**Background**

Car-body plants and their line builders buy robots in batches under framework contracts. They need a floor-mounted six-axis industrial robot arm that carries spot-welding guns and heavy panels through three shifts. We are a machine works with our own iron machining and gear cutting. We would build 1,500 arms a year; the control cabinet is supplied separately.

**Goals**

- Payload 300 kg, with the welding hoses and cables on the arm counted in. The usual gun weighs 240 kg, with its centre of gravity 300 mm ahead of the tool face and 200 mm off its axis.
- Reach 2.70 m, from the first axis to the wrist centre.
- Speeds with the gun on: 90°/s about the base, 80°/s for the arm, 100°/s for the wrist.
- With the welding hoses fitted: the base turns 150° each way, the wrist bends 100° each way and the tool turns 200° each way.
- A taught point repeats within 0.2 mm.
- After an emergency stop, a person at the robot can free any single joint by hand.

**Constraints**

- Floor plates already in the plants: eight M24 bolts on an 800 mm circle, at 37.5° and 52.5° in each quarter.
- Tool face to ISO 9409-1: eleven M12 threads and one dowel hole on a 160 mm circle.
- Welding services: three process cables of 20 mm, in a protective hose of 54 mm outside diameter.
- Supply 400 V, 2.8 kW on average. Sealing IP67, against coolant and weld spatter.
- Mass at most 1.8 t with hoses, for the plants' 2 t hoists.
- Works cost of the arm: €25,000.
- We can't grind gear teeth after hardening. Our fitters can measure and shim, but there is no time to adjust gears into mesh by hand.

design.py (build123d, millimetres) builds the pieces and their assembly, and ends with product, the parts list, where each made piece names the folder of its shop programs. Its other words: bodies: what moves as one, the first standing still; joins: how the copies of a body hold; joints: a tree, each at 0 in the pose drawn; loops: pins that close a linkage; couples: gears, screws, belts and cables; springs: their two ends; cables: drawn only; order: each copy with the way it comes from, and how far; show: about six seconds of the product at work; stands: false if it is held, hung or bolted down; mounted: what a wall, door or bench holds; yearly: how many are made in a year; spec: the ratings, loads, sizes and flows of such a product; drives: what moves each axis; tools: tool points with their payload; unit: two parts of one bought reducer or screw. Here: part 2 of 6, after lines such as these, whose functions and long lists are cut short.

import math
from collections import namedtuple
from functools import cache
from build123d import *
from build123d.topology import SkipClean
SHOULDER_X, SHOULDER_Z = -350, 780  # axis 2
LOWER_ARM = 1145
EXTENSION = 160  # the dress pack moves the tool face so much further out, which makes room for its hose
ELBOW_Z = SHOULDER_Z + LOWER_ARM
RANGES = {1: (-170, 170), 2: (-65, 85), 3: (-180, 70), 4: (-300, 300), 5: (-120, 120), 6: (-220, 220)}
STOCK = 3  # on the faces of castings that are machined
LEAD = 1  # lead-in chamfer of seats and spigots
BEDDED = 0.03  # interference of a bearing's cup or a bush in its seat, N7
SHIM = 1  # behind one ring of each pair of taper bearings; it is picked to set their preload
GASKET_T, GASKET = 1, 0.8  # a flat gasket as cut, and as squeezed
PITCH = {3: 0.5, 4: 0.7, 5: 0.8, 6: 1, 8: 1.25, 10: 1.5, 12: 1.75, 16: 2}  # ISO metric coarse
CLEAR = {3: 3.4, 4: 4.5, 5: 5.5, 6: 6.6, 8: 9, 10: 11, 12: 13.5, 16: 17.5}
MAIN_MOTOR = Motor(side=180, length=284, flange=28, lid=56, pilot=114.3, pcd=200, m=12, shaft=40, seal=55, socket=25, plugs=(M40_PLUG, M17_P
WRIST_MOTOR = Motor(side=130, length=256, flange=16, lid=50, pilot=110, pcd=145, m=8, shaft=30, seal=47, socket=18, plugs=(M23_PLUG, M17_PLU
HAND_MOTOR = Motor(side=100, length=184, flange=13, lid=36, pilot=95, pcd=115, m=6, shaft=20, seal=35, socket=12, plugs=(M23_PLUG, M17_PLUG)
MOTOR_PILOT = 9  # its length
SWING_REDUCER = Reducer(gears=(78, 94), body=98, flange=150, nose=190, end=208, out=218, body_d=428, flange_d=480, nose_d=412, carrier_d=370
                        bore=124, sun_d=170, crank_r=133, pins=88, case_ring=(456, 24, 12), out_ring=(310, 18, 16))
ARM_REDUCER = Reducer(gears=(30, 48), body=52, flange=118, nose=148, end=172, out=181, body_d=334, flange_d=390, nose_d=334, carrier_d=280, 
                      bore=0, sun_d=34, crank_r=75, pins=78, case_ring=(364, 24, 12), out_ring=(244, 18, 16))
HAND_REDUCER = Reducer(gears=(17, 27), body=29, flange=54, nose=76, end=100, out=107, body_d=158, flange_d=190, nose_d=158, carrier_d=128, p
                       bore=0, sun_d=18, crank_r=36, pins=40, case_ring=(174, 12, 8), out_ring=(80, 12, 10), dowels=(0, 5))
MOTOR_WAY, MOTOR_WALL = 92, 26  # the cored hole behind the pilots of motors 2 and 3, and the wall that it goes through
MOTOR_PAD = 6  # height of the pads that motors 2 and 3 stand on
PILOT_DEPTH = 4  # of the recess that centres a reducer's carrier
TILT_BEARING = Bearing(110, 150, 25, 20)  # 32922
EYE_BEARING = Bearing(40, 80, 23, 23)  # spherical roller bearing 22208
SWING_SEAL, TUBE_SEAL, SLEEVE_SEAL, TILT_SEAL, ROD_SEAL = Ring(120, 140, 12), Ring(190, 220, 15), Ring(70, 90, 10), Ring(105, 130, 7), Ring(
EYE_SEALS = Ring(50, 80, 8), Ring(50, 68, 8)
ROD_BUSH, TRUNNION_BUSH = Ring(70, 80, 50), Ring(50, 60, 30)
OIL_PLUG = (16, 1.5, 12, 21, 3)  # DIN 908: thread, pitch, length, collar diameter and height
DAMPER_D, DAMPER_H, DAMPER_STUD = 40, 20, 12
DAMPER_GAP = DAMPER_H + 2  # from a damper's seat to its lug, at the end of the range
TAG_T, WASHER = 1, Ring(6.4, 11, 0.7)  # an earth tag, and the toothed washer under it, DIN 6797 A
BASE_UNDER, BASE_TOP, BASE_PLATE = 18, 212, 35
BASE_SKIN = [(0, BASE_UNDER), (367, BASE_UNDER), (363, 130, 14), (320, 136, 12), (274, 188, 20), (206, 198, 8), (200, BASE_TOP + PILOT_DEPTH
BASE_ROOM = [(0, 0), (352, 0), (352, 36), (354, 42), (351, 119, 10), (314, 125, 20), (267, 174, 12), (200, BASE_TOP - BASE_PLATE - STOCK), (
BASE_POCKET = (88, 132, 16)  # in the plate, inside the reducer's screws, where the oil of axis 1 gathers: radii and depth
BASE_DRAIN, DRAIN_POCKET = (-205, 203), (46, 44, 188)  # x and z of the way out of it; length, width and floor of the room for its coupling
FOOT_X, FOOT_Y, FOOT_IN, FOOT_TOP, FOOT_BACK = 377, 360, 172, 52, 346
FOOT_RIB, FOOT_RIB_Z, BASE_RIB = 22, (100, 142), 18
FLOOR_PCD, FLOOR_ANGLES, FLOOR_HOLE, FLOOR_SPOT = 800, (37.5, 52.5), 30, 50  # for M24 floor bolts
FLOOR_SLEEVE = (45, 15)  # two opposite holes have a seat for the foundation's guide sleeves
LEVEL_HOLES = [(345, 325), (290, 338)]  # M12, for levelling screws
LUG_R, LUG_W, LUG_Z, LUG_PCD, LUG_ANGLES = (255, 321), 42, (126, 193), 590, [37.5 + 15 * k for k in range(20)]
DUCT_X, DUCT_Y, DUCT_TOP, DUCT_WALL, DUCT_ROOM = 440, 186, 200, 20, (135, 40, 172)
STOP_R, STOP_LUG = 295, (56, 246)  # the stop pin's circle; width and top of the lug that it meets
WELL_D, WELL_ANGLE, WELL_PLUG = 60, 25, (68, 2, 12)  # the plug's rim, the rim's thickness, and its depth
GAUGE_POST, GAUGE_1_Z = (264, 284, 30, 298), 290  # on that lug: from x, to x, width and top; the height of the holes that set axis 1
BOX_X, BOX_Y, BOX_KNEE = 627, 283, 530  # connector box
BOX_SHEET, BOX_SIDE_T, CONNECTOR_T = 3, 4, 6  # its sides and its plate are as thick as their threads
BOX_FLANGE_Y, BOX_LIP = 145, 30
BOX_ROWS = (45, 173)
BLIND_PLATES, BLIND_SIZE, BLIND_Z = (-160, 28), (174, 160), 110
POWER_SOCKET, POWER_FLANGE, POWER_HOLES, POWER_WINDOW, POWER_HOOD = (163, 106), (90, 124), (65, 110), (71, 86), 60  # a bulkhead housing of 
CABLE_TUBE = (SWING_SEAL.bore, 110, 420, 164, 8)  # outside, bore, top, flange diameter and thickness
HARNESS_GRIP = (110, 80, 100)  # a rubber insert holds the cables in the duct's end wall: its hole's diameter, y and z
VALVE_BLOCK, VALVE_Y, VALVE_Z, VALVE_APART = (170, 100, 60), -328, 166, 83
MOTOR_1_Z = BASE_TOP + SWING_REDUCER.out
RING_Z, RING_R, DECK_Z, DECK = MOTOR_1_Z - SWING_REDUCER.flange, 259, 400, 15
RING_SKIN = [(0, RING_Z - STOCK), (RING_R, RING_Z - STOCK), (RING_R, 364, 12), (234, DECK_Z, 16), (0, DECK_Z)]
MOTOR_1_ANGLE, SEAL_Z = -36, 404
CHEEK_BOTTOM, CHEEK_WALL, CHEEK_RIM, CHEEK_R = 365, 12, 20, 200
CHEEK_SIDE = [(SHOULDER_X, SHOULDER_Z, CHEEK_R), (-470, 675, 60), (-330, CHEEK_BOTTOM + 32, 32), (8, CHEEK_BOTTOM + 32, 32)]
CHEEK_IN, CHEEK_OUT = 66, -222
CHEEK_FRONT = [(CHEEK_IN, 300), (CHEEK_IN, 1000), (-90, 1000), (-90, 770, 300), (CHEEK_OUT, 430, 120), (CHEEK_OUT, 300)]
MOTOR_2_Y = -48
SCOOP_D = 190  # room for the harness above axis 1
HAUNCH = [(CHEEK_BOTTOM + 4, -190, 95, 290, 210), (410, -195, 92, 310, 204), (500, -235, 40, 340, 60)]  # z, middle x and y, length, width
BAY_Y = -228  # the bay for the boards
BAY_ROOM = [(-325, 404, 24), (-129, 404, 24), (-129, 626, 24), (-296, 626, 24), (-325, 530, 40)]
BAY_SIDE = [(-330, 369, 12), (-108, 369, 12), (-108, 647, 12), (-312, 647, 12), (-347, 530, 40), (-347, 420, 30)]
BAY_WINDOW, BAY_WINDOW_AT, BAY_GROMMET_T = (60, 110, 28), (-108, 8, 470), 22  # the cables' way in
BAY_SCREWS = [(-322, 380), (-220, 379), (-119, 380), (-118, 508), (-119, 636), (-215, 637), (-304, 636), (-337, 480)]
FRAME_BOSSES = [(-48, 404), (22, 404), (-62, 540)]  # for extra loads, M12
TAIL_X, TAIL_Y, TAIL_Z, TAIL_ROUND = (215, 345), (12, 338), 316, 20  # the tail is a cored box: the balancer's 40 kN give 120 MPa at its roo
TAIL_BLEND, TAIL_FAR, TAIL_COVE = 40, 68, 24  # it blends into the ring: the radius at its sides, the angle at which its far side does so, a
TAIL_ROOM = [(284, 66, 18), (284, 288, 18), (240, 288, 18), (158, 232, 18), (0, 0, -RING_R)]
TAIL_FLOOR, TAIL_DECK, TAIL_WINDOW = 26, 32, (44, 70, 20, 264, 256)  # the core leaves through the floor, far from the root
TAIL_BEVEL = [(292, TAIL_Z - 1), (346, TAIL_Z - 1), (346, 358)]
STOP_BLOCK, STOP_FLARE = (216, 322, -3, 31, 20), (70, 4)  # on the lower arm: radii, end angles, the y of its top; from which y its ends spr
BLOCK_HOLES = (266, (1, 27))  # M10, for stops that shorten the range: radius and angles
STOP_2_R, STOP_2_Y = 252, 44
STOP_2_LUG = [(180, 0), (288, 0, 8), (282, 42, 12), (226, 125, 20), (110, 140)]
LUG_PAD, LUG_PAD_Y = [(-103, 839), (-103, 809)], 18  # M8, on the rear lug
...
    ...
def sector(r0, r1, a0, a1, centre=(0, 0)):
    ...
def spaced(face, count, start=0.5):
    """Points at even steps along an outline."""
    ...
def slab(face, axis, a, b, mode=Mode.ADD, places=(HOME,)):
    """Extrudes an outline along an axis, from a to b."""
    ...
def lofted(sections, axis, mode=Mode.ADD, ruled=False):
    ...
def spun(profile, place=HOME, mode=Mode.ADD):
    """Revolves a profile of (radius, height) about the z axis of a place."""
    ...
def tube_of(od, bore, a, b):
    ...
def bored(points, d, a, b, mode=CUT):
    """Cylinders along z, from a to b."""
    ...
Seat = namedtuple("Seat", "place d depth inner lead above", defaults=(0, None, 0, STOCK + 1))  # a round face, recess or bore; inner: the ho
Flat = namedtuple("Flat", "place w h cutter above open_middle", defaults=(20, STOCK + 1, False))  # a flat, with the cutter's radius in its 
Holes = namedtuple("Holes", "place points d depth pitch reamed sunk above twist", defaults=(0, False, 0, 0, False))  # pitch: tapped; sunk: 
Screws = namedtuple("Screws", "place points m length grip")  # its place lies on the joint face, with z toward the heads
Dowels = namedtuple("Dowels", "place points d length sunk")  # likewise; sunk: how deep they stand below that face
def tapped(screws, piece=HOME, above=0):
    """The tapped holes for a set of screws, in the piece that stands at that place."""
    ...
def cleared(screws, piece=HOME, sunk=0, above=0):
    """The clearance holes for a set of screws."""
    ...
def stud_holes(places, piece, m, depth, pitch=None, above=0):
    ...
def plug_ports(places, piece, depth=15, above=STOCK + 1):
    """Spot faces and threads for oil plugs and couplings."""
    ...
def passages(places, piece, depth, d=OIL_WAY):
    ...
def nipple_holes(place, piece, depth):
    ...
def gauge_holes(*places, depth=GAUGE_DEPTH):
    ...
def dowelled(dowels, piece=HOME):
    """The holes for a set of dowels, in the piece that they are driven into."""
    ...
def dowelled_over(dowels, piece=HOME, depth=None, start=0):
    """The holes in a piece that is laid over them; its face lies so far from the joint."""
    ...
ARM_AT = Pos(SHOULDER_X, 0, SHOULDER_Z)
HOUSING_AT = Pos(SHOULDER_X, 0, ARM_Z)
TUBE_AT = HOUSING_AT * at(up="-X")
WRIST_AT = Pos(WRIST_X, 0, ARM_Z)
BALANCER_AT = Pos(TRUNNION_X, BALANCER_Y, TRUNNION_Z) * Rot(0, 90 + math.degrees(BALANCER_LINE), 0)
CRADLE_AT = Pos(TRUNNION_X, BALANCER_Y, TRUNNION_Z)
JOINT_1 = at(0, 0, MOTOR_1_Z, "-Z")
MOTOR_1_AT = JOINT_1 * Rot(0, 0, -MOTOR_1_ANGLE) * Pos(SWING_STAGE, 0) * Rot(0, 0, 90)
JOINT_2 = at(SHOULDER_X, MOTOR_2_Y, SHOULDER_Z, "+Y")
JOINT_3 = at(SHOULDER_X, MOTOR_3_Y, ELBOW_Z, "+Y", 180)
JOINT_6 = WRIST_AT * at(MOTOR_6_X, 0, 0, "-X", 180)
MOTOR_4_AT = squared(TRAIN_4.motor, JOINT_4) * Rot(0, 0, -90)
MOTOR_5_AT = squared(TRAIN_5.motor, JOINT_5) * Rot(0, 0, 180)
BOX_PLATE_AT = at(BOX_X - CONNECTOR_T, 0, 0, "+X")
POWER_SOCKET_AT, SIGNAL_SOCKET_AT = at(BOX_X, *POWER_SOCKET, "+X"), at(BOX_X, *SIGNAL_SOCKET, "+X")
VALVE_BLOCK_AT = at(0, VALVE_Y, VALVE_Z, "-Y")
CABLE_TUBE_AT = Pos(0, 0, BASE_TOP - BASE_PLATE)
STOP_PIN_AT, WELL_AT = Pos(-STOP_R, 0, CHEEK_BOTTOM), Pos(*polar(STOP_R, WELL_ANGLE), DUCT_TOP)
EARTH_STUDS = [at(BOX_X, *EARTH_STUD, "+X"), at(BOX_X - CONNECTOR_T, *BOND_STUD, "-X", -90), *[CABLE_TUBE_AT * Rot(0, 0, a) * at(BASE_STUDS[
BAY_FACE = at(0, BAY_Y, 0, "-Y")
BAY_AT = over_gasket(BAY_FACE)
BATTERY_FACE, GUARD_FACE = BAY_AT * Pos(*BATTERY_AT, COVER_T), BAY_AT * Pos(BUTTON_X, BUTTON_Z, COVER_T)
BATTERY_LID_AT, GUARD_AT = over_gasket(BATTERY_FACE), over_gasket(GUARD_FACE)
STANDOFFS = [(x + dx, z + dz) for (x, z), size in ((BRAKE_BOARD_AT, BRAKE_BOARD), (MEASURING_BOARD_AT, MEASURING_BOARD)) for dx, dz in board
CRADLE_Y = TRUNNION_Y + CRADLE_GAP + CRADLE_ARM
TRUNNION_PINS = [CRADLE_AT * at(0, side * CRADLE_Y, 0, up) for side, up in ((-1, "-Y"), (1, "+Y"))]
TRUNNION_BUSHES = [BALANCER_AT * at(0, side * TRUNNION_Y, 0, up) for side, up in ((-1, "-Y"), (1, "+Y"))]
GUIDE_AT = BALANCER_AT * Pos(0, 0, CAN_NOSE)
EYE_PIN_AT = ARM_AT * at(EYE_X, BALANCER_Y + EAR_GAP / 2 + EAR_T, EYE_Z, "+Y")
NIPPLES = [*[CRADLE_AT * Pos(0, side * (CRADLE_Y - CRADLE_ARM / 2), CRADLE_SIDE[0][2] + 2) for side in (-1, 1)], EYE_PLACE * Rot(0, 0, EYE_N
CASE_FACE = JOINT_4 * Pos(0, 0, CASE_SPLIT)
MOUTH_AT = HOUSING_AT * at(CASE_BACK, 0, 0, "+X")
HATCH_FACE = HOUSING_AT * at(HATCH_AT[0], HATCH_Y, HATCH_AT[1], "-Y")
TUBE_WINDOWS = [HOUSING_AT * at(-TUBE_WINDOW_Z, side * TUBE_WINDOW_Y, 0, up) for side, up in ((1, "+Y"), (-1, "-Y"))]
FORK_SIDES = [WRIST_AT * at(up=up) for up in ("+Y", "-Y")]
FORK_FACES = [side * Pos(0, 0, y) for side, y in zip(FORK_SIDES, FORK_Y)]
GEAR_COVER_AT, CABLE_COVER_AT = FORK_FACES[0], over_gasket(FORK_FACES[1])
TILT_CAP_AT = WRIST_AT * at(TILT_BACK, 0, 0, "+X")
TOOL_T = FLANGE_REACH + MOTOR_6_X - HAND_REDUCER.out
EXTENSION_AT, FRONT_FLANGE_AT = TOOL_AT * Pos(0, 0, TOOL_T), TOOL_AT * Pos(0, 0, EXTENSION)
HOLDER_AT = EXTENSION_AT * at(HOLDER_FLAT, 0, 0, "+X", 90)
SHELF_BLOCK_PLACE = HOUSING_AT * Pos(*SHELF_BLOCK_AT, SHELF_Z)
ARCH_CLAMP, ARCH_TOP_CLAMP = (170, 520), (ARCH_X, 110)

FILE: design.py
CLAMPS = [  # each saddle's foot; the hose runs along its y
    at(ARCH_TOP_CLAMP[0], ARCH_TOP_CLAMP[1], ARCH_Z + ARCH_T),
    at(ARCH_CLAMP[0], BALANCER_Y + CRADLE_Y + ARCH_T, ARCH_CLAMP[1], "+Y", 90),
    *[ARM_AT * at(x, ARM_CLAMP_Y, z, "+Y") for x, z in ARM_CLAMPS],
    HOUSING_AT * at(TOP_CLAMP_X, 0, TOP_PAD_Z),
    HOUSING_AT * at(-TUBE_PAD_Z, -TUBE_PAD_Y, 0, "-Y", 90),
    CABLE_COVER_AT * Pos(STAGE_3, 0, DOME_TOP) * Rot(0, 0, 90),
]
CLAMP_BORES = [foot * at(0, 0, CLAMP_RISE, "+Y") for foot in CLAMPS]
BAND_AT = HOLDER_AT * at(HOLDER_TONGUE[0], BAND[0], HOLDER_T + HOSE_D / 2, "-Y")
CLIPS = [  # size, body and place; the harness runs along each one's y, and its screw lies on its x
    *[(LARGE_CLIP, "lower arm", ARM_AT * at(x - LARGE_CLIP.leg, CLIP_Y, z, "-Y")) for x, z in CLIP_SCREWS],
    (LARGE_CLIP, "frame", Pos(*HARNESS_POST) * Rot(0, 0, 20) * Pos(-LARGE_CLIP.leg, 0)),
    (MIDDLE_CLIP, "frame", ARM_AT * Rot(0, 90 - RIM_CLIP[0], 0) * Pos(RIM_CLIP[1], RIM_CLIP[2], CHEEK_R)),
    (LARGE_CLIP, "arm housing", HOUSING_AT * Pos(TOP_CLIP_X, 0, TOP_PAD_Z)),
    (SMALL_CLIP, "arm housing", HOUSING_AT * at(*COVER_LUG, "-Z", -90) * Pos(-SMALL_CLIP.leg, 0)),
    (SMALL_CLIP, "tube", WRIST_AT * at(CHEEK_CLIP[0], -FORK_GAP - FORK_WALL - CLIP_BOSS[1], CHEEK_CLIP[1], "-Y", -90)),
]
CLIP_BORES = [place * at(0, 0, size.rise, "+Y") for size, _, place in CLIPS]
TUBE_GROMMET_AT, HUB_GROMMET_AT, GROMMET_T = TUBE_AT * Pos(0, 0, TUBE_FLANGE), FORK_SIDES[1] * Pos(0, 0, TILT_Y), 20  # they hold the wrist's leads, so that no twist reaches a plug


def stop_face(centre, radius, y, angle, way):
    """A place on the end of a stop block: angle is measured forward from the upright, and way is the sense in which the end faces."""
    return Pos(*centre) * Rot(0, -angle, 0) * at(0, y, radius, "-X" if way > 0 else "+X")


DAMPERS = [ARM_AT * place for place in (
    stop_face((0, 0, 0), STOP_2_R, STOP_2_Y, STOP_BLOCK[2], -1), stop_face((0, 0, 0), STOP_2_R, STOP_2_Y, STOP_BLOCK[3], 1),
    stop_face((0, 0, LOWER_ARM), STOP_3_R, STOP_3_Y, 180 - ELBOW_PAD[2], -1), stop_face((0, 0, LOWER_ARM), STOP_3_R, STOP_3_Y, 180 + ELBOW_PAD[2], 1),
    at(*FRONT_CAP, "-X"))]
PLUG_R, LEVEL_R = 120, 132
SWING_PLUGS = [at(*RING_PLUG, "-Y"), at(*FILL_PLUG, "-Y"), at(*LEVEL_PLUG, "+Y")]
FRAME_PLUGS = [at(x, MOTOR_2_Y + MOTOR_PAD + 1, z, "-Y") for x, z in (polar(r, a, (SHOULDER_X, SHOULDER_Z)) for r, a in ((PLUG_R, 90), (LEVEL_R, 136)))]
HOUSING_PLUGS = [at(x, MOTOR_3_Y + MOTOR_PAD + 1, z, "-Y") for x, z in (polar(PLUG_R, a, (SHOULDER_X, ELBOW_Z)) for a in (180, 270))]
COUPLINGS = [at(BASE_DRAIN[0], 0, BASE_DRAIN[1], "-X"), at(SHOULDER_X, DRAIN_2[1], SHOULDER_Z - DRAIN_2[0], "-Y"), HOUSING_PLUGS[1]]  # the drains of axes 1 to 3
TILT_PLUGS = [WRIST_AT * at(MOTOR_6_X - TILT_PLUG_Z, 0, side * (TILT_R - 3), up) for side, up in ((1, "+Z"), (-1, "-Z"))]
CASE_PLUGS = [MOUTH_AT * Pos(y, z) for y, z in ((-60, 118), (-60, -120))]
GEAR_PLUGS, CABLE_PLUGS = ([cover * Pos(x, y, DOME_PORT_Z) for x, y in DOME_PORTS] for cover in (GEAR_COVER_AT, CABLE_COVER_AT))
CORE_PLUGS = [WRIST_AT * at(FORK_SLOT, y, z, "-X") for y, z in ring(100, 3, 0)]


# ================================================================ fastenings
def motor_screws(place, motor, length):
    return Screws(place * FLIP, ring(motor.pcd, 4), motor.m, length, motor.flange)


def case_ring(reducer):
    """The swing reducer's screws are turned by half a step, which clears the plug in the frame's ring."""
    return ring(*reducer.case_ring[:2], 0 if reducer is SWING_REDUCER else None)


def shared_ring(pcd, count, dowels):
    """The points of a circle that take screws, and those that take dowels."""
    return [[p for k, p in enumerate(ring(pcd, count)) if (k in dowels) == is_dowel] for is_dowel in (False, True)]


def case_screws(place, reducer, length, sunk=0):
    return Screws(place * Pos(0, 0, reducer.flange), case_ring(reducer), reducer.case_ring[2], length, reducer.nose - reducer.flange - sunk)


def output_screws(place, reducer, length, grip):
    pcd, count, m = reducer.out_ring
    return Screws(place * Pos(0, 0, reducer.out), shared_ring(pcd, count, reducer.dowels)[0], m, length, grip)


def fork_outline(radii=None, shift=0, inset=0):
    front, middle, rear = ((x, 0, r) for (x, _), r in zip(FORK_SIDE, radii or [r for _, r in FORK_SIDE]))
    return belt([(rear[0] - shift, 0, rear[2]), middle, front, middle], inset)


def mirrored(points):
    return [(x, side * y) for x, y in points for side in (1, -1)]


SWING_SUNK = 13  # the swing reducer's screw heads lie in its flange
WRIST_RIM = fork_outline(inset=FORK_RIM / 2)
DOME_SCREWS = mirrored([tuple(round(v, 1) for v in tuple(WRIST_RIM.outer_wire().split(Plane.ZX) @ ((k + 0.5) / 11))[:2]) for k in range(11)])
DOME_DOWELS = [(-FORK_SIDE[0][1] + FORK_RIM / 2, 0), (MOTOR_5_X + FORK_SIDE[2][1] - FORK_RIM / 2, 0)]
CASE_RIM = belt(CASE_SIDE, CASE_WALL / 2)
CASE_DOWELS = spaced(CASE_RIM, 2, 1 / 7)
CLAMP_HOLES = [(-CLAMP_APART / 2, 0), (CLAMP_APART / 2, 0)]
FLOOR_PLATE_SCREWS = [polar(357, a) for a in (75, 105, 165, 195, 255, 285)] + mirrored([(DUCT_X - 25, DUCT_Y - 18)])
TILT_RING, TILT_DOWELS = shared_ring(80, 12, (0, 5, 6, 11))
TILT_GRIP = TILT_SEAT_Y + TILT_BEARING.wide + SHIM + TILT_COLLAR[1] - (TILT_Y - PILOT_DEPTH)
TILT_WEB = FORK_GAP + OUTPUT_WHEEL.z1 - (TILT_Y - PILOT_DEPTH) - TILT_GRIP
TOOL_HOLES = ring(TOOL_PCD, 12, 90 - HOLDER_ANGLE)  # the first takes the dowel
EARTH_GRIP = WASHER.wide + TAG_T

# All screws but the earth studs are set with thread locker; those of the reducers and gears are of grade 12.9.
# The faces of the two gear covers, the swing carrier, the roll wheel and the tilt hubs, which oil reaches, are closed with flange sealant
# The paint is masked under each earth tag, and a toothed washer bites into the bare metal.
SCREWS = {  # name: the body that they move with, and the set
    "swing carrier": ("base", output_screws(JOINT_1, SWING_REDUCER, 60, BASE_PLATE)),
    "cable tube": ("base", Screws(CABLE_TUBE_AT * FLIP, ring(146, 4), 6, 20, CABLE_TUBE[4])),
    "floor plate": ("base", Screws(at(0, 0, BASE_UNDER, "-Z"), FLOOR_PLATE_SCREWS, 6, 12, BOX_SHEET)),
    "box sides": ("base", Screws(at(DUCT_X, 0, 0, "+X"), [(y, z) for y in (-BOX_FLANGE_Y - 14, BOX_FLANGE_Y + 14) for z in BOX_ROWS], 6, 12, BOX_SIDE_T)),
    "box plate": ("base", Screws(BOX_PLATE_AT, [(y, z) for y in (-BOX_Y + 20, BOX_Y - 20) for z in BOX_ROWS], 4, 10, CONNECTOR_T)),
    "box lid": ("base", Screws(at(0, 0, DUCT_TOP), [(DUCT_X - 14, y) for y in (-150, 0, 150)], 6, 12, BOX_SHEET)),
    "lid edge": ("base", Screws(at(0, 0, DUCT_TOP), [(BOX_X - CONNECTOR_T / 2, y) for y in (-240, 0, 240)], 3, 12, BOX_SHEET)),
    "blind plates": ("base", Screws(at(BOX_X, 0, BLIND_Z, "+X"), [p for y in BLIND_PLATES for p in corners(BLIND_SIZE[0] - 20, BLIND_SIZE[1] - 20, y)], 5, 8, BOX_SHEET)),
    "power socket": ("base", Screws(POWER_SOCKET_AT, corners(*POWER_HOLES), 5, 10, 4)),
    "signal socket": ("base", Screws(SIGNAL_SOCKET_AT, corners(30, 30), 3, 8, 4)),
    **{f"earth {k + 1}": ("base", Screws(place, [(0, 0)], 6, 8, EARTH_GRIP)) for k, place in enumerate(EARTH_STUDS)},
    "valve block": ("base", Screws(VALVE_BLOCK_AT, [(-VALVE_APART / 2, 0), (VALVE_APART / 2, 0)], 8, 25, 12)),
    "swing wheel": ("swing gear", Screws(JOINT_1 * Pos(0, 0, SWING_WHEEL.z1) * FLIP, ring(*SUN_RING[:2]), SUN_RING[2], 25, 14)),
    "swing case": ("frame", case_screws(JOINT_1, SWING_REDUCER, 50, SWING_SUNK)),
    "stop pin": ("frame", Screws(at(-STOP_R, -PIN_D / 2, PIN_SCREW_Z, "-Y"), [(0, 0)], 8, 25, (PIN_BOSS[1] - PIN_D) / 2)),
    "motor 1": ("frame", motor_screws(MOTOR_1_AT, MAIN_MOTOR, 40)),
    "motor 2": ("frame", motor_screws(JOINT_2, MAIN_MOTOR, 40)),
    "shoulder case": ("frame", case_screws(JOINT_2, ARM_REDUCER, 50)),
    "cradle": ("frame", Screws(at(0, 0, DECK_Z), CRADLE_SCREWS, 16, 80, CRADLE_FOOT)),
    "left trunnion": ("frame", Screws(TRUNNION_PINS[0], ring(TRUNNION_CAP[2], 4), 6, 20, TRUNNION_CAP[1])),
    "right trunnion": ("frame", Screws(TRUNNION_PINS[1], ring(TRUNNION_CAP[2], 4), 6, 20, TRUNNION_CAP[1])),
    **{f"{side} grease way": ("frame", Screws(pin * Pos(0, 0, TRUNNION_CAP[1]), [(0, 0)], 6, 8, 0)) for side, pin in zip(("left", "right"), TRUNNION_PINS)},
    "bay cover": ("frame", Screws(BAY_FACE, BAY_SCREWS, 6, 20, GASKET + COVER_T)),
    "battery lid": ("frame", Screws(BATTERY_FACE, corners(BATTERY_LID[0] - 12, BATTERY_LID[1] - 12), 3, 12, GASKET + BATTERY_LID_T)),
    "battery": ("frame", Screws(BATTERY_LID_AT * FLIP, [(-31, 0), (31, 0)], 3, 6, 3)),
    "button guard": ("frame", Screws(GUARD_FACE, [(0, -76), (0, 76)], 3, 16, GASKET + GUARD_T)),
    "guard rails": ("frame", Screws(GUARD_AT * FLIP, corners(*GUARD_RAILS), 3, 16, GASKET + COVER_T)),
    "boards": ("frame", Screws(BAY_AT * Pos(0, 0, -STANDOFF) * FLIP, [(x, -z) for x, z in STANDOFFS], 3, 6, BOARD_T)),
    "arch": ("frame", Screws(at(0, BALANCER_Y + CRADLE_Y, 0, "+Y"), [(x, -z) for x, z in corners(64, 50, 298, 472)], 8, 20, ARCH_T)),
    "guide": ("balancer", Screws(GUIDE_AT * FLIP, ring(GUIDE_FLANGE[2], 8), 8, 30, GUIDE_FLANGE[1])),
    "rear plate": ("balancer", Screws(BALANCER_AT * Pos(0, 0, CAN_END), [polar(190, q + a) for q in (45, 135, 225, 315) for a in (-15, 0, 15)], 12, 40, REAR_PLATE_T)),
    "rear cap": ("balancer", Screws(BALANCER_AT * Pos(0, 0, CAN_END + REAR_PLATE_T), ring(170, 6), 8, 20, REAR_CAP_T)),
    "piston": ("rod", Screws(BALANCER_AT * Pos(0, 0, ROD_END), ring(42, 4), 12, 40, PISTON_T - 4)),
    "shoulder carrier": ("lower arm", output_screws(JOINT_2, ARM_REDUCER, 60, HUB_PLATE)),
    "elbow carrier": ("lower arm", output_screws(JOINT_3, ARM_REDUCER, 60, HUB_PLATE)),
    "eye pin": ("lower arm", Screws(EYE_PIN_AT, ring(EYE_PIN_HEAD[2], 3), 6, 16, EYE_PIN_HEAD[1])),
    **{f"clip {k + 1}": (body, Screws(place, [(size.leg, 0)], 6, 12, 2)) for k, (size, body, place) in enumerate(CLIPS)},
    "elbow case": ("arm housing", case_screws(JOINT_3, ARM_REDUCER, 50)),
    "motor 3": ("arm housing", motor_screws(JOINT_3, MAIN_MOTOR, 40)),
    "motor 4": ("arm housing", motor_screws(MOTOR_4_AT, WRIST_MOTOR, 25)),
    "case cover": ("arm housing", Screws(CASE_FACE, spaced(CASE_RIM, 14), 8, 40, 26)),
    "mouth": ("arm housing", Screws(MOUTH_AT, ring(MOUTH_PCD, 4), 6, 20, 10)),
    "hatch": ("arm housing", Screws(HATCH_FACE, corners(HATCH[0] - 20, HATCH[1] - 20), 6, 20, HATCH_T)),
    "shelf": ("arm housing", Screws(HOUSING_AT * at(0, MOTOR_3_Y, 0, "-Y"), SHELF_SCREWS, 8, 20, SHELF_T)),
    "shelf block": ("arm housing", Screws(SHELF_BLOCK_PLACE * FLIP, corners(80, 50), 6, 20, SHELF_T)),
    "roll wheel": ("tube", Screws(TUBE_AT * Pos(0, 0, TUBE_REAR) * FLIP, ring(ROLL_PCD, 12), 12, 30, ROLL_WEB)),
    "window cover": ("tube", Screws(TUBE_WINDOWS[0], [(-WINDOW_SCREW, 0), (WINDOW_SCREW, 0)], 5, 12, LID_T)),
    "wrist": ("tube", Screws(TUBE_AT * Pos(0, 0, TUBE_END) * FLIP, ring(208, 16), 12, 45, TUBE_END - TUBE_FLANGE)),
    "motor 5": ("tube", motor_screws(MOTOR_5_AT, WRIST_MOTOR, 25)),
    "gear cover": ("tube", Screws(FORK_FACES[0], DOME_SCREWS, 6, 20, 9)),
    "cable cover": ("tube", Screws(FORK_FACES[1], DOME_SCREWS, 6, 20, GASKET + 9)),
    "tilt wheel": ("tilt housing", Screws(FORK_SIDES[0] * Pos(0, 0, TILT_Y - PILOT_DEPTH), TILT_RING, 12, 90, TILT_GRIP + TILT_WEB)),
    "tilt hub": ("tilt housing", Screws(FORK_SIDES[1] * Pos(0, 0, TILT_Y - PILOT_DEPTH), TILT_RING, 12, 70, TILT_GRIP)),
    "motor 6": ("tilt housing", motor_screws(JOINT_6, HAND_MOTOR, 20)),
    "tilt cap": ("tilt housing", Screws(TILT_CAP_AT, ring(164, 6), 6, 20, 9)),
    "hand case": ("tilt housing", case_screws(JOINT_6, HAND_REDUCER, 35)),
    "tool flange": ("tool flange", output_screws(JOINT_6, HAND_REDUCER, 25, TOOL_T - TOOL_DEPTH)),
    "extension": ("tool flange", Screws(EXTENSION_AT, TOOL_HOLES[1:], 12, 40, EXTENSION_FOOT)),
    "front flange": ("tool flange", output_screws(JOINT_6 * Pos(0, 0, EXTENSION), HAND_REDUCER, 25, TOOL_T - TOOL_DEPTH)),
    "holder": ("tool flange", Screws(HOLDER_AT, mirrored([(HOLDER_FOOT[0] + 12, 12)]), 6, 16, HOLDER_T)),
    **{f"clamp {k + 1}": (body, Screws(place, CLAMP_HOLES, 8, length, CLAMP_RISE + CLAMP_LUG)) for k, (place, (body, length)) in enumerate(zip(CLAMPS, (
        ("frame", 75), ("frame", 75), ("lower arm", 80), ("lower arm", 80), ("arm housing", 75), ("tube", 80), ("tube", 80))))},
}
S = {name: screws for name, (_, screws) in SCREWS.items()}
DOWELS = {  # those of the wrist's output joints carry the motors' peak torque by themselves; they go in thread outward, with a weak retaining compound at the far end only, and are drawn with 5 kN
    "case cover": ("arm housing", Dowels(CASE_FACE, CASE_DOWELS, 8, 16, 8)),
    "gear cover": ("tube", Dowels(FORK_FACES[0], DOME_DOWELS, 8, 16, 8)),
    "cradle": ("frame", Dowels(S["cradle"].place, [(290, BALANCER_Y + y) for y in (-103, 103)], 10, 30, 15)),
    "roll wheel": ("tube", Dowels(S["roll wheel"].place, ring(ROLL_PCD, 4, 0), 10, 30, 30 - ROLL_WEB)),
    "tilt wheel": ("tilt housing", Dowels(S["tilt wheel"].place, TILT_DOWELS, 12, 90, 90 - S["tilt wheel"].grip)),
    "tool flange": ("tool flange", Dowels(S["tool flange"].place, shared_ring(*HAND_REDUCER.out_ring[:2], HAND_REDUCER.dowels)[1], 10, 30, 17)),
    "extension": ("tool flange", Dowels(EXTENSION_AT, TOOL_HOLES[:1], 12, 40, 40 - EXTENSION_FOOT)),
    "front flange": ("tool flange", Dowels(S["front flange"].place, shared_ring(*HAND_REDUCER.out_ring[:2], HAND_REDUCER.dowels)[1], 10, 30, 17)),
}
D = {name: dowels for name, (_, dowels) in DOWELS.items()}


# ================================================================ castings
# Each has its body as cast, with stock on the faces that fit, and what is machined, in named groups.
FLOOR_HOLES = [polar(FLOOR_PCD / 2, quarter + a) for quarter in (0, 90, 180, 270) for a in FLOOR_ANGLES]
BASE_CORE, FRAME_CORE = SWING_REDUCER.bore - 2 * STOCK, SWING_REDUCER.bore + 4
QUARTERS = [(1, 1), (-1, 1), (-1, -1), (1, -1)]

def base_casting():
    diagonals = [Rot(0, 0, 45 + 90 * k) for k in range(4)]
    with BuildPart() as room:
        spun(BASE_ROOM)
        slab(oblong(100, 400, 0, FOOT_BACK + 30), "Z", -1, BASE_TOP, CUT, diagonals)
        slab(oblong(200, BASE_RIB, 0, 285), "Z", 70, BASE_TOP, CUT, diagonals)  # ribs to the feet
        slab(oblong(2 * DUCT_ROOM[0], DUCT_ROOM[2] - DUCT_ROOM[1], 20, 0, sum(DUCT_ROOM[1:]) / 2), "X", 200, DUCT_X - DUCT_WALL)
        slab(oblong(DUCT_X - DUCT_WALL - 200, 2 * DUCT_Y - 70, 20, (DUCT_X - DUCT_WALL + 200) / 2), "Z", 0, DUCT_ROOM[2] - 4)
        slab(oblong(DUCT_X - 280, 2 * DUCT_Y - 28, 20, DUCT_X / 2 + 100), "Z", 0, DUCT_ROOM[2] - 4)
        slab(disc(*HARNESS_GRIP), "X", DUCT_X - 2 * DUCT_WALL, DUCT_X + 1)
        slab(disc(WELL_D), "Z", -DUCT_TOP / 2, 1, places=[WELL_AT])
        spun(tube_of(2 * BASE_POCKET[1], 2 * BASE_POCKET[0], BASE_TOP - BASE_POCKET[2], 2 * BASE_TOP))
    with BuildPart() as base:
        spun(BASE_SKIN)
        slab(oblong(100, 230, 0, FOOT_BACK + 50), "Z", FOOT_TOP, BASE_TOP, CUT, diagonals)
        for i, j in QUARTERS:
            slab(outline([(i * FOOT_IN, j * FOOT_IN), (i * FOOT_X, j * FOOT_IN, 12), (i * FOOT_X, j * FOOT_Y, 36), (i * FOOT_IN, j * FOOT_Y, 12)]), "Z", BASE_UNDER, FOOT_TOP + STOCK)
            slab(belt([(*polar(FLOOR_PCD / 2, math.degrees(math.atan2(j, i)) + a), 36) for a in (-7.5, 7.5)]), "Z", -STOCK, BASE_UNDER + 1)
            rib = lambda way, end: outline([(way * 250, BASE_UNDER + 2), (way * (end - 2), BASE_UNDER + 2), (way * (end - 2), FOOT_RIB_Z[0] - 8, 14), (way * 285, FOOT_RIB_Z[1], 10), (way * 250, FOOT_RIB_Z[1])])
            slab(rib(j, FOOT_Y), "X", i * (FOOT_IN + 4), i * (FOOT_IN + 4 + FOOT_RIB))
            slab(rib(i, FOOT_X), "Y", j * (FOOT_IN + 4), j * (FOOT_IN + 4 + FOOT_RIB))
        slab(oblong(LUG_R[1] - LUG_R[0], LUG_W, 6, sum(LUG_R) / 2), "Z", *LUG_Z, places=[Rot(0, 0, a) for a in LUG_ANGLES])
        slab(outline([(-DUCT_Y, BASE_UNDER), (DUCT_Y, BASE_UNDER), (DUCT_Y, DUCT_TOP, 12), (-DUCT_Y, DUCT_TOP, 12)]), "X", 170, DUCT_X)
        slab(oblong(VALVE_BLOCK[0] + 6, LUG_Z[1] - LUG_Z[0] - 2, 6, 0, sum(LUG_Z) / 2), "Y", VALVE_Y, VALVE_Y + 40)
        slab(outline([(STOP_R - 36, DUCT_TOP - 2), (STOP_R + 52, DUCT_TOP - 2), (STOP_R + 28, STOP_LUG[1], 8), (STOP_R - 28, STOP_LUG[1], 8)]), "Y", -STOP_LUG[0] / 2, STOP_LUG[0] / 2)
        slab(oblong(GAUGE_POST[1] - GAUGE_POST[0], GAUGE_POST[2], 4, sum(GAUGE_POST[:2]) / 2), "Z", STOP_LUG[1] - 12, GAUGE_POST[3])
        slab(oblong(30, PLUG_BOSS, 6, BASE_DRAIN[0] - STOCK + 15), "Z", DRAIN_POCKET[2], BASE_TOP + PILOT_DEPTH + STOCK)
        add(room.part, mode=CUT)
        bored([(0, 0)], BASE_CORE, 0, 2 * BASE_TOP)
    return base.part


def base_machining():
    top, under = Pos(0, 0, BASE_TOP + PILOT_DEPTH), CABLE_TUBE_AT * FLIP
    return {
        "feet": [Flat(Rot(0, 0, 45 + 90 * k) * at(FLOOR_PCD / 2 - 4, 0, 0, "-Z"), 80, 184) for k in range(4)],
        "sleeve seats": [Seat(at(x, y, 0, "-Z"), *FLOOR_SLEEVE, FLOOR_HOLE, LEAD) for x, y in FLOOR_HOLES[::4]],
        "floor holes": [Holes(Pos(0, 0, FOOT_TOP), FLOOR_HOLES, FLOOR_HOLE, FOOT_TOP + 1, sunk=FLOOR_SPOT, above=STOCK + 1),
                        Holes(Pos(0, 0, FOOT_TOP + STOCK), [(i * x, j * y) for i, j in QUARTERS for x, y in LEVEL_HOLES], 12, FOOT_TOP - BASE_UNDER + 7, PITCH[12])],
        "stop and lid holes": [Holes(Pos(0, 0, LUG_Z[1]), [polar(LUG_PCD / 2, a) for a in LUG_ANGLES[1:-1]], 12, 18, PITCH[12]), tapped(S["box lid"])],
        "reducer seat": [Seat(top, 410, inner=BASE_CORE), Seat(top, SWING_REDUCER.carrier_d, PILOT_DEPTH, BASE_CORE, LEAD), Seat(Pos(0, 0, BASE_TOP), SWING_REDUCER.bore, BASE_PLATE + STOCK + 1, lead=LEAD),
                         Holes(Pos(0, 0, BASE_TOP), ring(*SWING_REDUCER.out_ring[:2]), CLEAR[16], BASE_PLATE + STOCK + 1)],
        "drain pocket": [Flat(Pos(BASE_DRAIN[0] - DRAIN_POCKET[0] / 2, 0, DRAIN_POCKET[2]), *DRAIN_POCKET[:2], above=BASE_TOP + PILOT_DEPTH + 1 - DRAIN_POCKET[2])],
        "underside": [Seat(under, 348, inner=BASE_CORE), tapped(S["cable tube"]), tapped(S["floor plate"]), tapped(S["earth 3"]), tapped(S["earth 4"])],
        "side holes": [tapped(S["box sides"]), tapped(S["valve block"]), *gauge_holes(at(GAUGE_POST[1], 0, GAUGE_1_Z, "+X"), depth=GAUGE_POST[1] - GAUGE_POST[0] + 1),
                       *stud_holes(COUPLINGS[:1], HOME, OIL_PLUG[0], 15, OIL_PLUG[1]), *passages(COUPLINGS[:1], HOME, -BASE_DRAIN[0] - BASE_POCKET[1] + 2, 8)],
    }


def stop_lug(angle, way):
    """The outline of a lug that a damper of axis 2 meets."""
    a = math.radians(angle)
    out, on = Vector(-math.sin(a), math.cos(a)), Vector(-math.cos(a), -math.sin(a)) * way
    return outline([(*tuple(Vector(SHOULDER_X, SHOULDER_Z) + out * r + on * (DAMPER_GAP + t))[:2], *rest) for r, t, *rest in STOP_2_LUG])


def tail_section(r):
    """The tail's outline, at a height where the ring has this radius."""
    reach, (front, rear), (near, far) = r + TAIL_BLEND - 1, TAIL_X, TAIL_Y
    angles = math.degrees(math.asin((near - TAIL_BLEND) / reach)), TAIL_FAR
    roots, blends = [(*polar(r - 22, a), 20) for a in angles], [(*polar(reach, a), -TAIL_BLEND) for a in angles]
    ends = [(rear - TAIL_ROUND, near + TAIL_ROUND), (rear - TAIL_ROUND, far - TAIL_ROUND), (front + TAIL_ROUND, far - TAIL_ROUND)]
    return belt([roots[0], blends[0], *[(*end, TAIL_ROUND) for end in ends], blends[1], roots[1]])


def frame_casting():
    axis_2, seat_y = (SHOULDER_X, SHOULDER_Z), MOTOR_2_Y + MOTOR_PAD
    bay, side = outline(BAY_SIDE), belt(CHEEK_SIDE)
    shelf_z = BAY_SIDE[2][1]
    with BuildPart() as recess:
        slab(belt(CHEEK_SIDE, CHEEK_RIM), "Y", CHEEK_OUT - 10, seat_y)
        slab(oblong(700, CHEEK_RIM - 4, 0, -500, shelf_z - CHEEK_RIM / 2), "Y", CHEEK_OUT - 20, 0, CUT)
        slab(oblong(400, 400, 0, 0, shelf_z - 202), "Y", -130, 0, CUT)
    with BuildPart() as cheek:
        slab(side, "Y", CHEEK_OUT - 10, CHEEK_IN + 10)
        slab(outline(CHEEK_FRONT), "X", -700, 200, COMMON)
        fillet([e for f in cheek.faces() if f.normal_at().Y < -0.5 for e in f.edges() if abs((e @ 0).Y - (e @ 1).Y) > 1e-3 or abs((e @ 0).Z - (e @ 1).Z) > 1e-3 or e.geom_type != GeomType.LINE or (e @ 0).Z < CHEEK_BOTTOM + 1], 7)
        add(recess.part, mode=CUT)
        lofted([(z, oblong(w, h, 28, x, y)) for z, x, y, w, h in HAUNCH], "Z", ruled=True)
        bored([(0, 0)], SCOOP_D, DECK_Z - 10, SHOULDER_Z)
    with BuildPart() as room:
        slab(belt(CHEEK_SIDE, CHEEK_WALL), "Y", seat_y + CHEEK_WALL, CHEEK_IN - CHEEK_WALL)
        lofted([(z - CHEEK_WALL * (k == 2), oblong(w - 2 * CHEEK_WALL, h - 2 * CHEEK_WALL, 12, x, y)) for k, (z, x, y, w, h) in enumerate(HAUNCH)][1:], "Z")
        slab(disc(2 * CHEEK_R - 14, *axis_2), "Y", -100, 100, CUT)
        slab(oblong(900, 900), "Z", 0, DECK_Z + 4, CUT)
        bored([(0, 0)], SCOOP_D + 2 * CHEEK_WALL, 0, SHOULDER_Z)
        slab(outline(BAY_ROOM), "Y", BAY_Y - 10, seat_y - 2)
        slab(oblong(170, 150, 24, -225, 483), "Y", seat_y - 4, 0)
        slab(oblong(*BAY_WINDOW, *BAY_WINDOW_AT[1:]), "X", -160, -40)
        slab(oblong(*PIN_BOSS, -STOP_R), "Z", 0, CHEEK_BOTTOM + PIN_SOCKET + 26, CUT)
    with BuildPart() as tail:
        lofted([(z, tail_section(r)) for r, z, *_ in RING_SKIN[1:4]], "Z", ruled=True)
        slab(oblong(TAIL_X[1] - TAIL_X[0] - 2, TAIL_Y[1] - TAIL_Y[0] - 2, TAIL_ROUND, sum(TAIL_X) / 2, sum(TAIL_Y) / 2), "Z", DECK_Z - 1, DECK_Z + STOCK)
        spun([(0, 0), (2 * RING_R, 0), (2 * RING_R, TAIL_Z), (RING_R - 0.5, TAIL_Z, TAIL_COVE), (RING_R - 0.5, RING_Z), (0, RING_Z)], mode=CUT)
        slab(outline(TAIL_BEVEL), "Y", 0, 400, CUT)
    with BuildPart() as tail_room:
        slab(belt(TAIL_ROOM), "Z", TAIL_Z + TAIL_FLOOR, DECK_Z - TAIL_DECK)
        fillet(tail_room.edges().filter_by(Plane.XY), 10)
        slab(oblong(*TAIL_WINDOW), "Z", TAIL_Z - 1, DECK_Z - TAIL_DECK - 12)
    with BuildPart() as frame:
        spun(RING_SKIN)
        add(cheek.part)
        slab(bay, "Y", BAY_Y - STOCK, seat_y + 2)
        slab(disc(2 * CHEEK_R - 4, *axis_2), "Y", CHEEK_IN - 2, MOTOR_2_Y + ARM_REDUCER.flange + STOCK)
        motor_pad(JOINT_2)
        for limit, end, way in zip(RANGES[2], STOP_BLOCK[2:4], (-1, 1)):
            slab(stop_lug(limit + end, way), "Y", 2 * STOP_2_Y - CHEEK_IN, CHEEK_IN - 3)
        slab(oblong(*GAUGE_LUG), "Y", *GAUGE_Y)
        slab(belt([(*spot, 13) for spot in LUG_PAD]), "Y", LUG_PAD_Y, STOP_2_Y)
        for plug, deep in ((SWING_PLUGS[1], 70), (SWING_PLUGS[2], 30), (COUPLINGS[1], seat_y + 4 - DRAIN_2[1])):
            slab(disc(PLUG_BOSS), "Z", -deep, STOCK, places=[plug])
        spun([(0, DECK_Z - 2), (20, DECK_Z - 2), (CLIP_BOSS[0] / 2 + 2, HARNESS_POST[2], 2), (0, HARNESS_POST[2])], Pos(*HARNESS_POST[:2]))
        for x, z in FRAME_BOSSES:
            slab(disc(28, x, z), "Y", BAY_Y - STOCK, -125)
        slab(oblong(MAIN_MOTOR.side + 6, MAIN_MOTOR.side + 6, 38), "Z", -STOCK, MOTOR_1_Z - DECK_Z + 32, places=[MOTOR_1_AT])
        bored([(0, 0)], SWING_SEAL.od + 28, DECK_Z - 2, SEAL_Z + 6, Mode.ADD)
        add(tail.part)
        bored([(-STOP_R, 0)], PIN_D + 16, CHEEK_BOTTOM - STOCK, CHEEK_BOTTOM + 2, Mode.ADD)
        add([room.part, tail_room.part], mode=CUT)
        bored([(-STOP_R, 0)], PIN_D - 2 * STOCK, CHEEK_BOTTOM - 2 * STOCK, CHEEK_BOTTOM + PIN_SOCKET - STOCK)
        r = SWING_REDUCER.body_d / 2 - STOCK
        spun([(0, 0), (r, 0), (r, MOTOR_1_Z - SWING_REDUCER.body), (r - 8, DECK_Z - DECK - 22, 10), (r - 40, DECK_Z - DECK, 10), (FRAME_CORE / 2, DECK_Z - DECK), (FRAME_CORE / 2, 440), (0, 440)], mode=CUT)
        spun([(0, -10), (MAIN_MOTOR.pilot / 2 - STOCK, -10), (MAIN_MOTOR.pilot / 2 - STOCK, 12), (46, 24), (46, SWING_PINION.z1 + 8), (0, SWING_PINION.z1 + 8)], MOTOR_1_AT, CUT)
        spun(reducer_room(), JOINT_2, CUT)
        slab(disc(24, SHOULDER_X, SHOULDER_Z - DRAIN_2[0]), "Y", MOTOR_2_Y + MOTOR_WALL + 4, MOTOR_2_Y + ARM_REDUCER.body, CUT)  # a notch for the drain
        bored([(RING_PLUG[0], -math.sqrt(RING_FLUTE[1] ** 2 - RING_PLUG[0] ** 2))], RING_FLUTE[0], *RING_FLUTE[2:])
        slab(belt([(*RING_NOTCH[1:3], RING_NOTCH[0] / 2), (RING_NOTCH[1], -RING_R, RING_NOTCH[0] / 2)]), "Z", RING_NOTCH[3], DECK_Z + 30, CUT)
    return frame.part


def motor_pad(place):
    slab(oblong(MAIN_MOTOR.side + 2, MAIN_MOTOR.side + 2, 32), "Z", -STOCK, MOTOR_PAD + 4, places=[place])


def reducer_room():
    """The cored room for the reducer of axis 2 or 3, and the way to it for the motor's shaft."""
    r, pilot = ARM_REDUCER, MAIN_MOTOR.pilot / 2 - STOCK
    gears, body = 2 * r.crank_r - r.sun_d / 2 + 5, r.body_d / 2 - STOCK
    return [(0, -12), (pilot, -12), (pilot, 16), (MOTOR_WAY / 2, 16), (MOTOR_WAY / 2, MOTOR_WALL), (gears, MOTOR_WALL, 4), (gears, r.body - 2), (body, r.body - 2), (body, r.flange + 10), (0, r.flange + 10)]


def reducer_seat(joint, piece, screws, motor, plugs):
    """What is machined for the reducer of axis 2 or 3, and for its motor."""
    r, place = ARM_REDUCER, piece.inverse() * joint
    face = place * Pos(0, 0, r.flange)
    return {
        "oil ports": plug_ports(plugs, piece, MOTOR_WALL - 3),
        "arm reducer seat": [Seat(face, r.flange_d + 14, inner=r.body_d - 2 * STOCK), Seat(face, r.body_d, r.flange - r.body + 2, lead=LEAD), tapped(screws, piece)],
        "arm motor seat": [*motor_seat(place, MAIN_MOTOR, MOTOR_PILOT + 1), tapped(motor, piece)],
    }


def motor_seat(place, motor, deep, stock=STOCK):
    return [Flat(place * FLIP, motor.side + 10, motor.side + 10, 50, stock + 1, True), Seat(place * FLIP, motor.pilot, deep, lead=LEAD)]


def frame_machining():
    under = at(0, 0, RING_Z, "-Z")
    return {
        "swing reducer seat": [Seat(under, 2 * RING_R + 4, inner=SWING_REDUCER.body_d - 2 * STOCK), Seat(under, SWING_REDUCER.body_d, SWING_REDUCER.flange - SWING_REDUCER.body + 2, lead=LEAD), tapped(S["swing case"])],
        "stop pin seat": [Seat(STOP_PIN_AT * FLIP, PIN_D + 18, inner=0), Holes(STOP_PIN_AT * FLIP, [(0, 0)], PIN_D, PIN_SOCKET, twist=True)],
        "seal seat": [Seat(at(0, 0, DECK_Z - DECK, "-Z"), SWING_SEAL.od, SEAL_Z - DECK_Z + DECK, FRAME_CORE, LEAD)],
        "swing motor seat": [*motor_seat(MOTOR_1_AT, MAIN_MOTOR, MOTOR_PILOT + 1), tapped(S["motor 1"])],
        "cradle seat": [Flat(Pos(286, BALANCER_Y - 5, DECK_Z), 140, 370), tapped(S["cradle"]), dowelled(D["cradle"])],
        **reducer_seat(JOINT_2, HOME, S["shoulder case"], S["motor 2"], FRAME_PLUGS),
        "bay": [Flat(BAY_FACE * Pos(-227, 508), 248, 286), *[Seat(BAY_FACE * Pos(x, z), 34, inner=0) for x, z in FRAME_BOSSES], tapped(S["bay cover"]), Holes(BAY_FACE, FRAME_BOSSES, 12, 20, PITCH[12])],
        "fill and drain ports": plug_ports([*SWING_PLUGS[:2], COUPLINGS[1]], HOME),
        "level port": plug_ports(SWING_PLUGS[2:], HOME),
        "oil ways": [hole for port, deep in zip([*SWING_PLUGS, COUPLINGS[1]], (38, 78, 72, MOTOR_2_Y + MOTOR_WALL + 6 - DRAIN_2[1])) for hole in passages([port], HOME, deep)],
        "gauge holes": [Holes(at(0, GAUGE_Y[0], 0, "-Y"), [GAUGE_HOLE], GAUGE_2_D, GAUGE_Y[1] - GAUGE_Y[0] + 1, reamed=True), *gauge_holes(at(RING_R, 0, GAUGE_1_Z, "+X"))],
        "small holes": [Holes(at(0, LUG_PAD_Y, 0, "-Y"), LUG_PAD, 8, 14, PITCH[8]), tapped(S["clip 3"]), tapped(S["clip 4"]),
                        Holes(S["stop pin"].place * Pos(0, 0, S["stop pin"].grip), [(0, 0)], 8, S["stop pin"].grip + 3, PITCH[8])],
    }


def arm_body(wall, outer, rounds):
    """The lower arm's outside, or its room if a wall is given."""
    front = [(y + wall, z, *r) for y, z, *r in ARM_INNER] + [(y - wall, z, *r) for y, z, *r in outer]
    with BuildPart() as body, SkipClean():
        slab(belt(ARM_SIDE, wall), "Y", 0, 2 * ARM_CLAMP_Y)
        slab(outline(front), "X", -400, 400, COMMON)
        for way, radius in zip((1, -1), rounds):
            flanks = [e for f in body.faces() if abs(f.normal_at().Y) < 1e-6 for e in f.edges()]
            fillet([e for f in body.faces() if f.normal_at().Y * way > 0.5 for e in f.edges() if e in flanks], radius)
    return body.part


def inner_face(x, z):
    """A place on the slanting part of the lower arm's inner face."""
    (y0, z0, _), (y1, z1, _) = ARM_INNER[1:3]
    return Pos(x, y0 + (z - z0) * (y1 - y0) / (z1 - z0), z) * Rot(-math.degrees(math.atan2(y1 - y0, z1 - z0)), 0, 0) * at(up="-Y")


BLOCK_GAUGE = (GAUGE_HOLE[0] - SHOULDER_X, GAUGE_HOLE[1] - SHOULDER_Z)


def lower_arm_casting():
    hubs = [(0, HUB_2_Y), (LOWER_ARM, HUB_3_Y)]
    r0, r1, rear, front, top = STOP_BLOCK
    with BuildPart() as room:
        add(arm_body(ARM_WALL, ARM_ROOM_OUTER, ARM_ROOM_ROUND))
        for z, y in hubs:
            slab(disc(ARM_RECESS + 50, 0, z), "Y", 0, y + HUB_PLATE + STOCK, CUT)
            slab(disc(ARM_RECESS, 0, z), "Y", y + HUB_PLATE + STOCK, 2 * ARM_CLAMP_Y)
            slab(disc(HUB_HOLE, 0, z), "Y", 0, y + 2 * HUB_PLATE)
            slab(disc(HUB_RELIEF[0], 0, z), "Y", 0, y + HUB_RELIEF[1])
            slab(disc(HUB_RELIEF[0], 0, z), "Y", y + HUB_PLATE - HUB_RELIEF[1], y + 2 * HUB_PLATE)
        for x, z in ARM_WINDOWS:
            slab(oblong(*ARM_WINDOW, ARM_WINDOW[0] / 2 - 1, x, z), "Y", 100, 280)
        for x, z in CLIP_SCREWS:
            slab(oblong(LARGE_CLIP.leg + 20, CLIP_W + 7, 8, x - LARGE_CLIP.leg / 2, z), "Y", CLIP_Y, ARM_CLAMP_Y, CUT)
    with BuildPart() as arm:
        add(arm_body(0, ARM_OUTER, ARM_ROUND))
        for z, y in hubs:
            slab(disc(ARM_REDUCER.nose_d - 8, 0, z), "Y", y - PILOT_DEPTH - STOCK, y + 20)
        for side in (-1, 1):
            near = BALANCER_Y + side * EAR_GAP / 2
            slab(belt([(EYE_X, EYE_Z, EAR_R), (60, -9, 112)]), "Y", near, near + side * (EAR_T + (STOCK if side > 0 else -2)))
        slab(disc(EYE_SEALS[1].bore, EYE_X, EYE_Z), "Y", BALANCER_Y - EAR_GAP / 2 - 1, BALANCER_Y - EAR_GAP / 2 + EAR_BOSS + STOCK)
        lofted([(y, sector(r0, r, 90 + rear - flare, 90 + front + flare)) for y, r, flare in ((top, r1 - 16, 0), (STOP_FLARE[0], r1 - 4, 0), (165, r1 + 22, STOP_FLARE[1]))], "Y", ruled=True)
        slab(sector(r0 + 16, r1 - 32, 90 + rear + 8, 90 + front - 8), "Y", top - 1, 118, CUT)
        slab(disc(2 * GAUGE_2_D, *BLOCK_GAUGE), "Y", top, 140)
        slab(oblong(*ARM_OVAL), "Z", -4, 3, places=[inner_face(*ARM_OVAL_AT)])
        slab(sector(*ELBOW_PAD[:2], 270 - ELBOW_PAD[2], 270 + ELBOW_PAD[2], (0, LOWER_ARM)), "Y", ELBOW_PAD[3], 240)
        for x, z in ARM_BOSSES:
            inner = inner_face(x, z).position.Y
            slab(disc(32, x, z), "Y", round(inner) - 7, inner + 6)
        for x, z in ARM_CLAMPS:
            slab(oblong(CLAMP_W + 8, CLAMP_T + 10, 8, x, z), "Y", ARM_CLAMP_Y - 24, ARM_CLAMP_Y + STOCK)
        for x, y, z in ARM_PADS:
            slab(oblong(*ARM_PAD, x, z), "Y", y - 20, y)
        for (x, *spot), d in ((FRONT_CAP, FRONT_CAP_D), (FRONT_BOSS, DAMPER_D)):
            slab(disc(d, *spot), "X", x, x + 20)
        add(room.part, mode=CUT)
        slab(disc(EYE_BEARING.bore - 2 * STOCK, EYE_X, EYE_Z), "Y", 0, 2 * BALANCER_Y, CUT)
        slab(disc(EYE_PIN_D - 2 * STOCK, EYE_X, EYE_Z), "Y", BALANCER_Y, 2 * BALANCER_Y, CUT)
    return arm.part


def lower_arm_machining():
    own, features = ARM_AT.inverse(), {"carrier seats": [], "screw seats": []}
    for joint, name in ((JOINT_2, "shoulder carrier"), (JOINT_3, "elbow carrier")):
        floor = own * joint * Pos(0, 0, ARM_REDUCER.out)
        face = floor * Pos(0, 0, -PILOT_DEPTH) * FLIP
        features["carrier seats"] += [Seat(face, ARM_REDUCER.nose_d, inner=HUB_RELIEF[0]), Seat(face, ARM_REDUCER.carrier_d, PILOT_DEPTH, HUB_RELIEF[0], LEAD),
                                      Holes(floor * FLIP, S[name].points, CLEAR[S[name].m], HUB_PLATE + STOCK + 1)]
        features["screw seats"].append(Seat(floor * Pos(0, 0, HUB_PLATE), ARM_RECESS - 24, inner=HUB_RELIEF[0]))
    ear, boss = own * EYE_PIN_AT, own * EYE_PIN_AT * Pos(0, 0, EAR_BOSS - EAR_T - EAR_GAP)
    block = at(0, STOP_BLOCK[4], 0, "-Y")
    return features | {
        "ears": [Seat(ear, 2 * EAR_R - 2, inner=EYE_PIN_D - 2 * STOCK), Seat(ear, EYE_PIN_D, EAR_T + 1, lead=LEAD), tapped(S["eye pin"], ARM_AT),
                 Seat(boss, EYE_PIN_D - 2, inner=EYE_BEARING.bore - 2 * STOCK), Seat(boss, EYE_BEARING.bore, EAR_T + EAR_BOSS - 1.5, lead=LEAD / 2)],
        "clamp pads": [cut for k in (3, 4) for cut in (Flat(own * CLAMPS[k - 1], CLAMP_W + 16, CLAMP_T + 18), tapped(S[f"clamp {k}"], ARM_AT)._replace(depth=28))],
        "damper holes": stud_holes(DAMPERS, ARM_AT, 8, DAMPER_STUD + 2),
        "clip holes": [tapped(S[f"clip {k}"], ARM_AT) for k in (1, 2)],
        "pad holes": [Holes(at(0, ELBOW_PAD[3], LOWER_ARM, "-Y"), [polar(STOP_3_R + 8, 270 + side * 21) for side in (-1, 1)], 10, 16, PITCH[10]),
                      Holes(block, [polar(BLOCK_HOLES[0], 90 + a) for a in BLOCK_HOLES[1]], 10, 12, PITCH[10])],
        "gauge holes": [Holes(block, [BLOCK_GAUGE], GAUGE_2_D, 20, reamed=True), *gauge_holes(at(0, ELBOW_PAD[3], LOWER_ARM - GAUGE_3_R, "-Y"))],
    }


def cradle_casting():
    inner = TRUNNION_Y + CRADLE_GAP
    side, foot = belt([(x - TRUNNION_X, z - TRUNNION_Z, r) for x, z, r in CRADLE_SIDE]), DECK_Z - TRUNNION_Z
    with BuildPart() as cradle:
        slab(side, "Y", -CRADLE_Y, CRADLE_Y)
        slab(outline([(-inner, 100), (-inner, foot + CRADLE_FOOT + STOCK, 70), (inner, foot + CRADLE_FOOT + STOCK, 70), (inner, 100)]), "X", -200, 200, CUT)
        slab(outline([(x, foot + z) for x, z in CRADLE_BEVEL]), "Y", -CRADLE_SCOOP, CRADLE_SCOOP, CUT)
        for way in (-1, 1):
            slab(disc(TRUNNION_CAP[0] + 2), "Y", way * (CRADLE_Y - 2), way * (CRADLE_Y + STOCK))
        for nipple in NIPPLES[:2]:
            slab(disc(16), "Z", -6, 0, places=[CRADLE_AT.inverse() * nipple])
        slab(disc(CRADLE_EYE[2], CRADLE_EYE[0] - TRUNNION_X, CRADLE_EYE[1] - TRUNNION_Z), "Y", -2 * CRADLE_Y, 2 * CRADLE_Y, CUT)
        slab(disc(TRUNNION_D - 2 * STOCK), "Y", -2 * CRADLE_Y, 2 * CRADLE_Y, CUT)
    return cradle.part


def cradle_machining():
    own = CRADLE_AT.inverse()
    features = {"foot": [Flat(at(290 - TRUNNION_X, 0, DECK_Z - TRUNNION_Z, "-Z"), 130, 2 * CRADLE_Y + 10), dowelled_over(D["cradle"], CRADLE_AT)], "screw holes": [cleared(S["cradle"], CRADLE_AT, 32, STOCK + 2)],
                "small holes": [tapped(S["arch"], CRADLE_AT), *[hole for nipple in NIPPLES[:2] for hole in nipple_holes(nipple, CRADLE_AT, CRADLE_SIDE[0][2] - TRUNNION_D / 2 + 4)]]}
    for side, pin in zip(("left", "right"), TRUNNION_PINS):
        features[f"{side} trunnion"] = [Seat(own * pin, TRUNNION_CAP[0] + 5, inner=TRUNNION_D - 2 * STOCK), Seat(own * pin, TRUNNION_D, CRADLE_ARM + 1, lead=LEAD), tapped(S[f"{side} trunnion"], CRADLE_AT)]
    return features


def balancer_housing_casting():
    with BuildPart() as can:
        spun(CAN_SKIN)
        slab(outline([(-42, -TRUNNION_Y + 9, 10), (42, -TRUNNION_Y + 9, 10), (42, TRUNNION_Y - 9, 10), (-42, TRUNNION_Y - 9, 10)]), "Z", 0, CAN_END - 20)
        slab(disc(100), "Y", -TRUNNION_Y - STOCK, TRUNNION_Y + STOCK)
        start, end, high = LIFTING_EYE
        slab(outline([(4 - CAN_R, start - 2), (4 - CAN_R, end + 2), (-CAN_R - high, end - 14, 6), (-CAN_R - high, start + 14, 6)]), "Y", -9, 9)
        spun([(0, CAN_NOSE - 10), (GUIDE_D / 2 - STOCK, CAN_NOSE - 10), (GUIDE_D / 2 - STOCK, CAN_FLOOR - 14), (60, CAN_FLOOR - 14, 4), (64, CAN_FLOOR), (CAN_BORE / 2, CAN_FLOOR, 4), (CAN_BORE / 2, CAN_END + 10), (0, CAN_END + 10)], mode=CUT)
        slab(disc(TRUNNION_BUSH.od - 2 * STOCK), "Y", -2 * TRUNNION_Y, 2 * TRUNNION_Y, CUT)
    return can.part

def balancer_housing_machining():
    nose, faces = at(0, 0, CAN_NOSE, "-Z"), [BALANCER_AT.inverse() * bush for bush in TRUNNION_BUSHES]
    return {
        "lifting eye": [Holes(at(0, 9, 0, "+Y"), [(-CAN_R - LIFTING_EYE[2] / 2, -LIFTING_HOLE[1])], LIFTING_HOLE[0], 20)],
        "rim": [Seat(Pos(0, 0, CAN_END), 2 * CAN_RIM_R + 4, inner=CAN_BORE), tapped(S["rear plate"], BALANCER_AT)._replace(depth=44)],
        "guide seat": [Seat(nose, 216, inner=GUIDE_D - 2 * STOCK), Seat(nose, GUIDE_D, CAN_FLOOR - CAN_NOSE - 12, lead=LEAD), tapped(S["guide"], BALANCER_AT)],
        **{f"{side} bush seat": [Seat(face, 104, inner=TRUNNION_BUSH.od - 2 * STOCK), Seat(face, TRUNNION_BUSH.od - BEDDED, TRUNNION_Y - CAN_BORE / 2 + 4, lead=LEAD)] for side, face in zip(("left", "right"), faces)},
    }


PISTON_WINDOWS, PISTON_WINDOW = ring(130, 6), 22


def piston_casting():
    r, inner = PISTON_D / 2, SPRINGS["Third"].outer / 2 - SPRINGS["Third"].wire
    with BuildPart() as piston:
        spun([(0, -14), (inner - 5, -14, 3), (inner - 3, 0), (r, 0, 3), (r - 1, 12, 3), (REAR_HOLE / 2 - 15, PISTON_T + STOCK, 20), (0, PISTON_T + STOCK)])
        bored(PISTON_WINDOWS, PISTON_WINDOW, -20, 40)
    return piston.part


def piston_machining():
    return {"rod seat": [Seat(at(0, 0, -14, "-Z"), ROD_D, 14 + ROD_END - SPRING_END, 0, LEAD)],
            "screw seat": [Seat(Pos(0, 0, PISTON_T), 80, inner=0, above=2 * STOCK + 1), cleared(S["piston"], BALANCER_AT * Pos(0, 0, SPRING_END))]}


def case_outline(inset=0):
    return belt(CASE_SIDE, inset)


def shaft_spots(train, joint):
    return [tuple((joint.inverse() * shaft).position)[:2] for shaft in (train.first, train.second)]
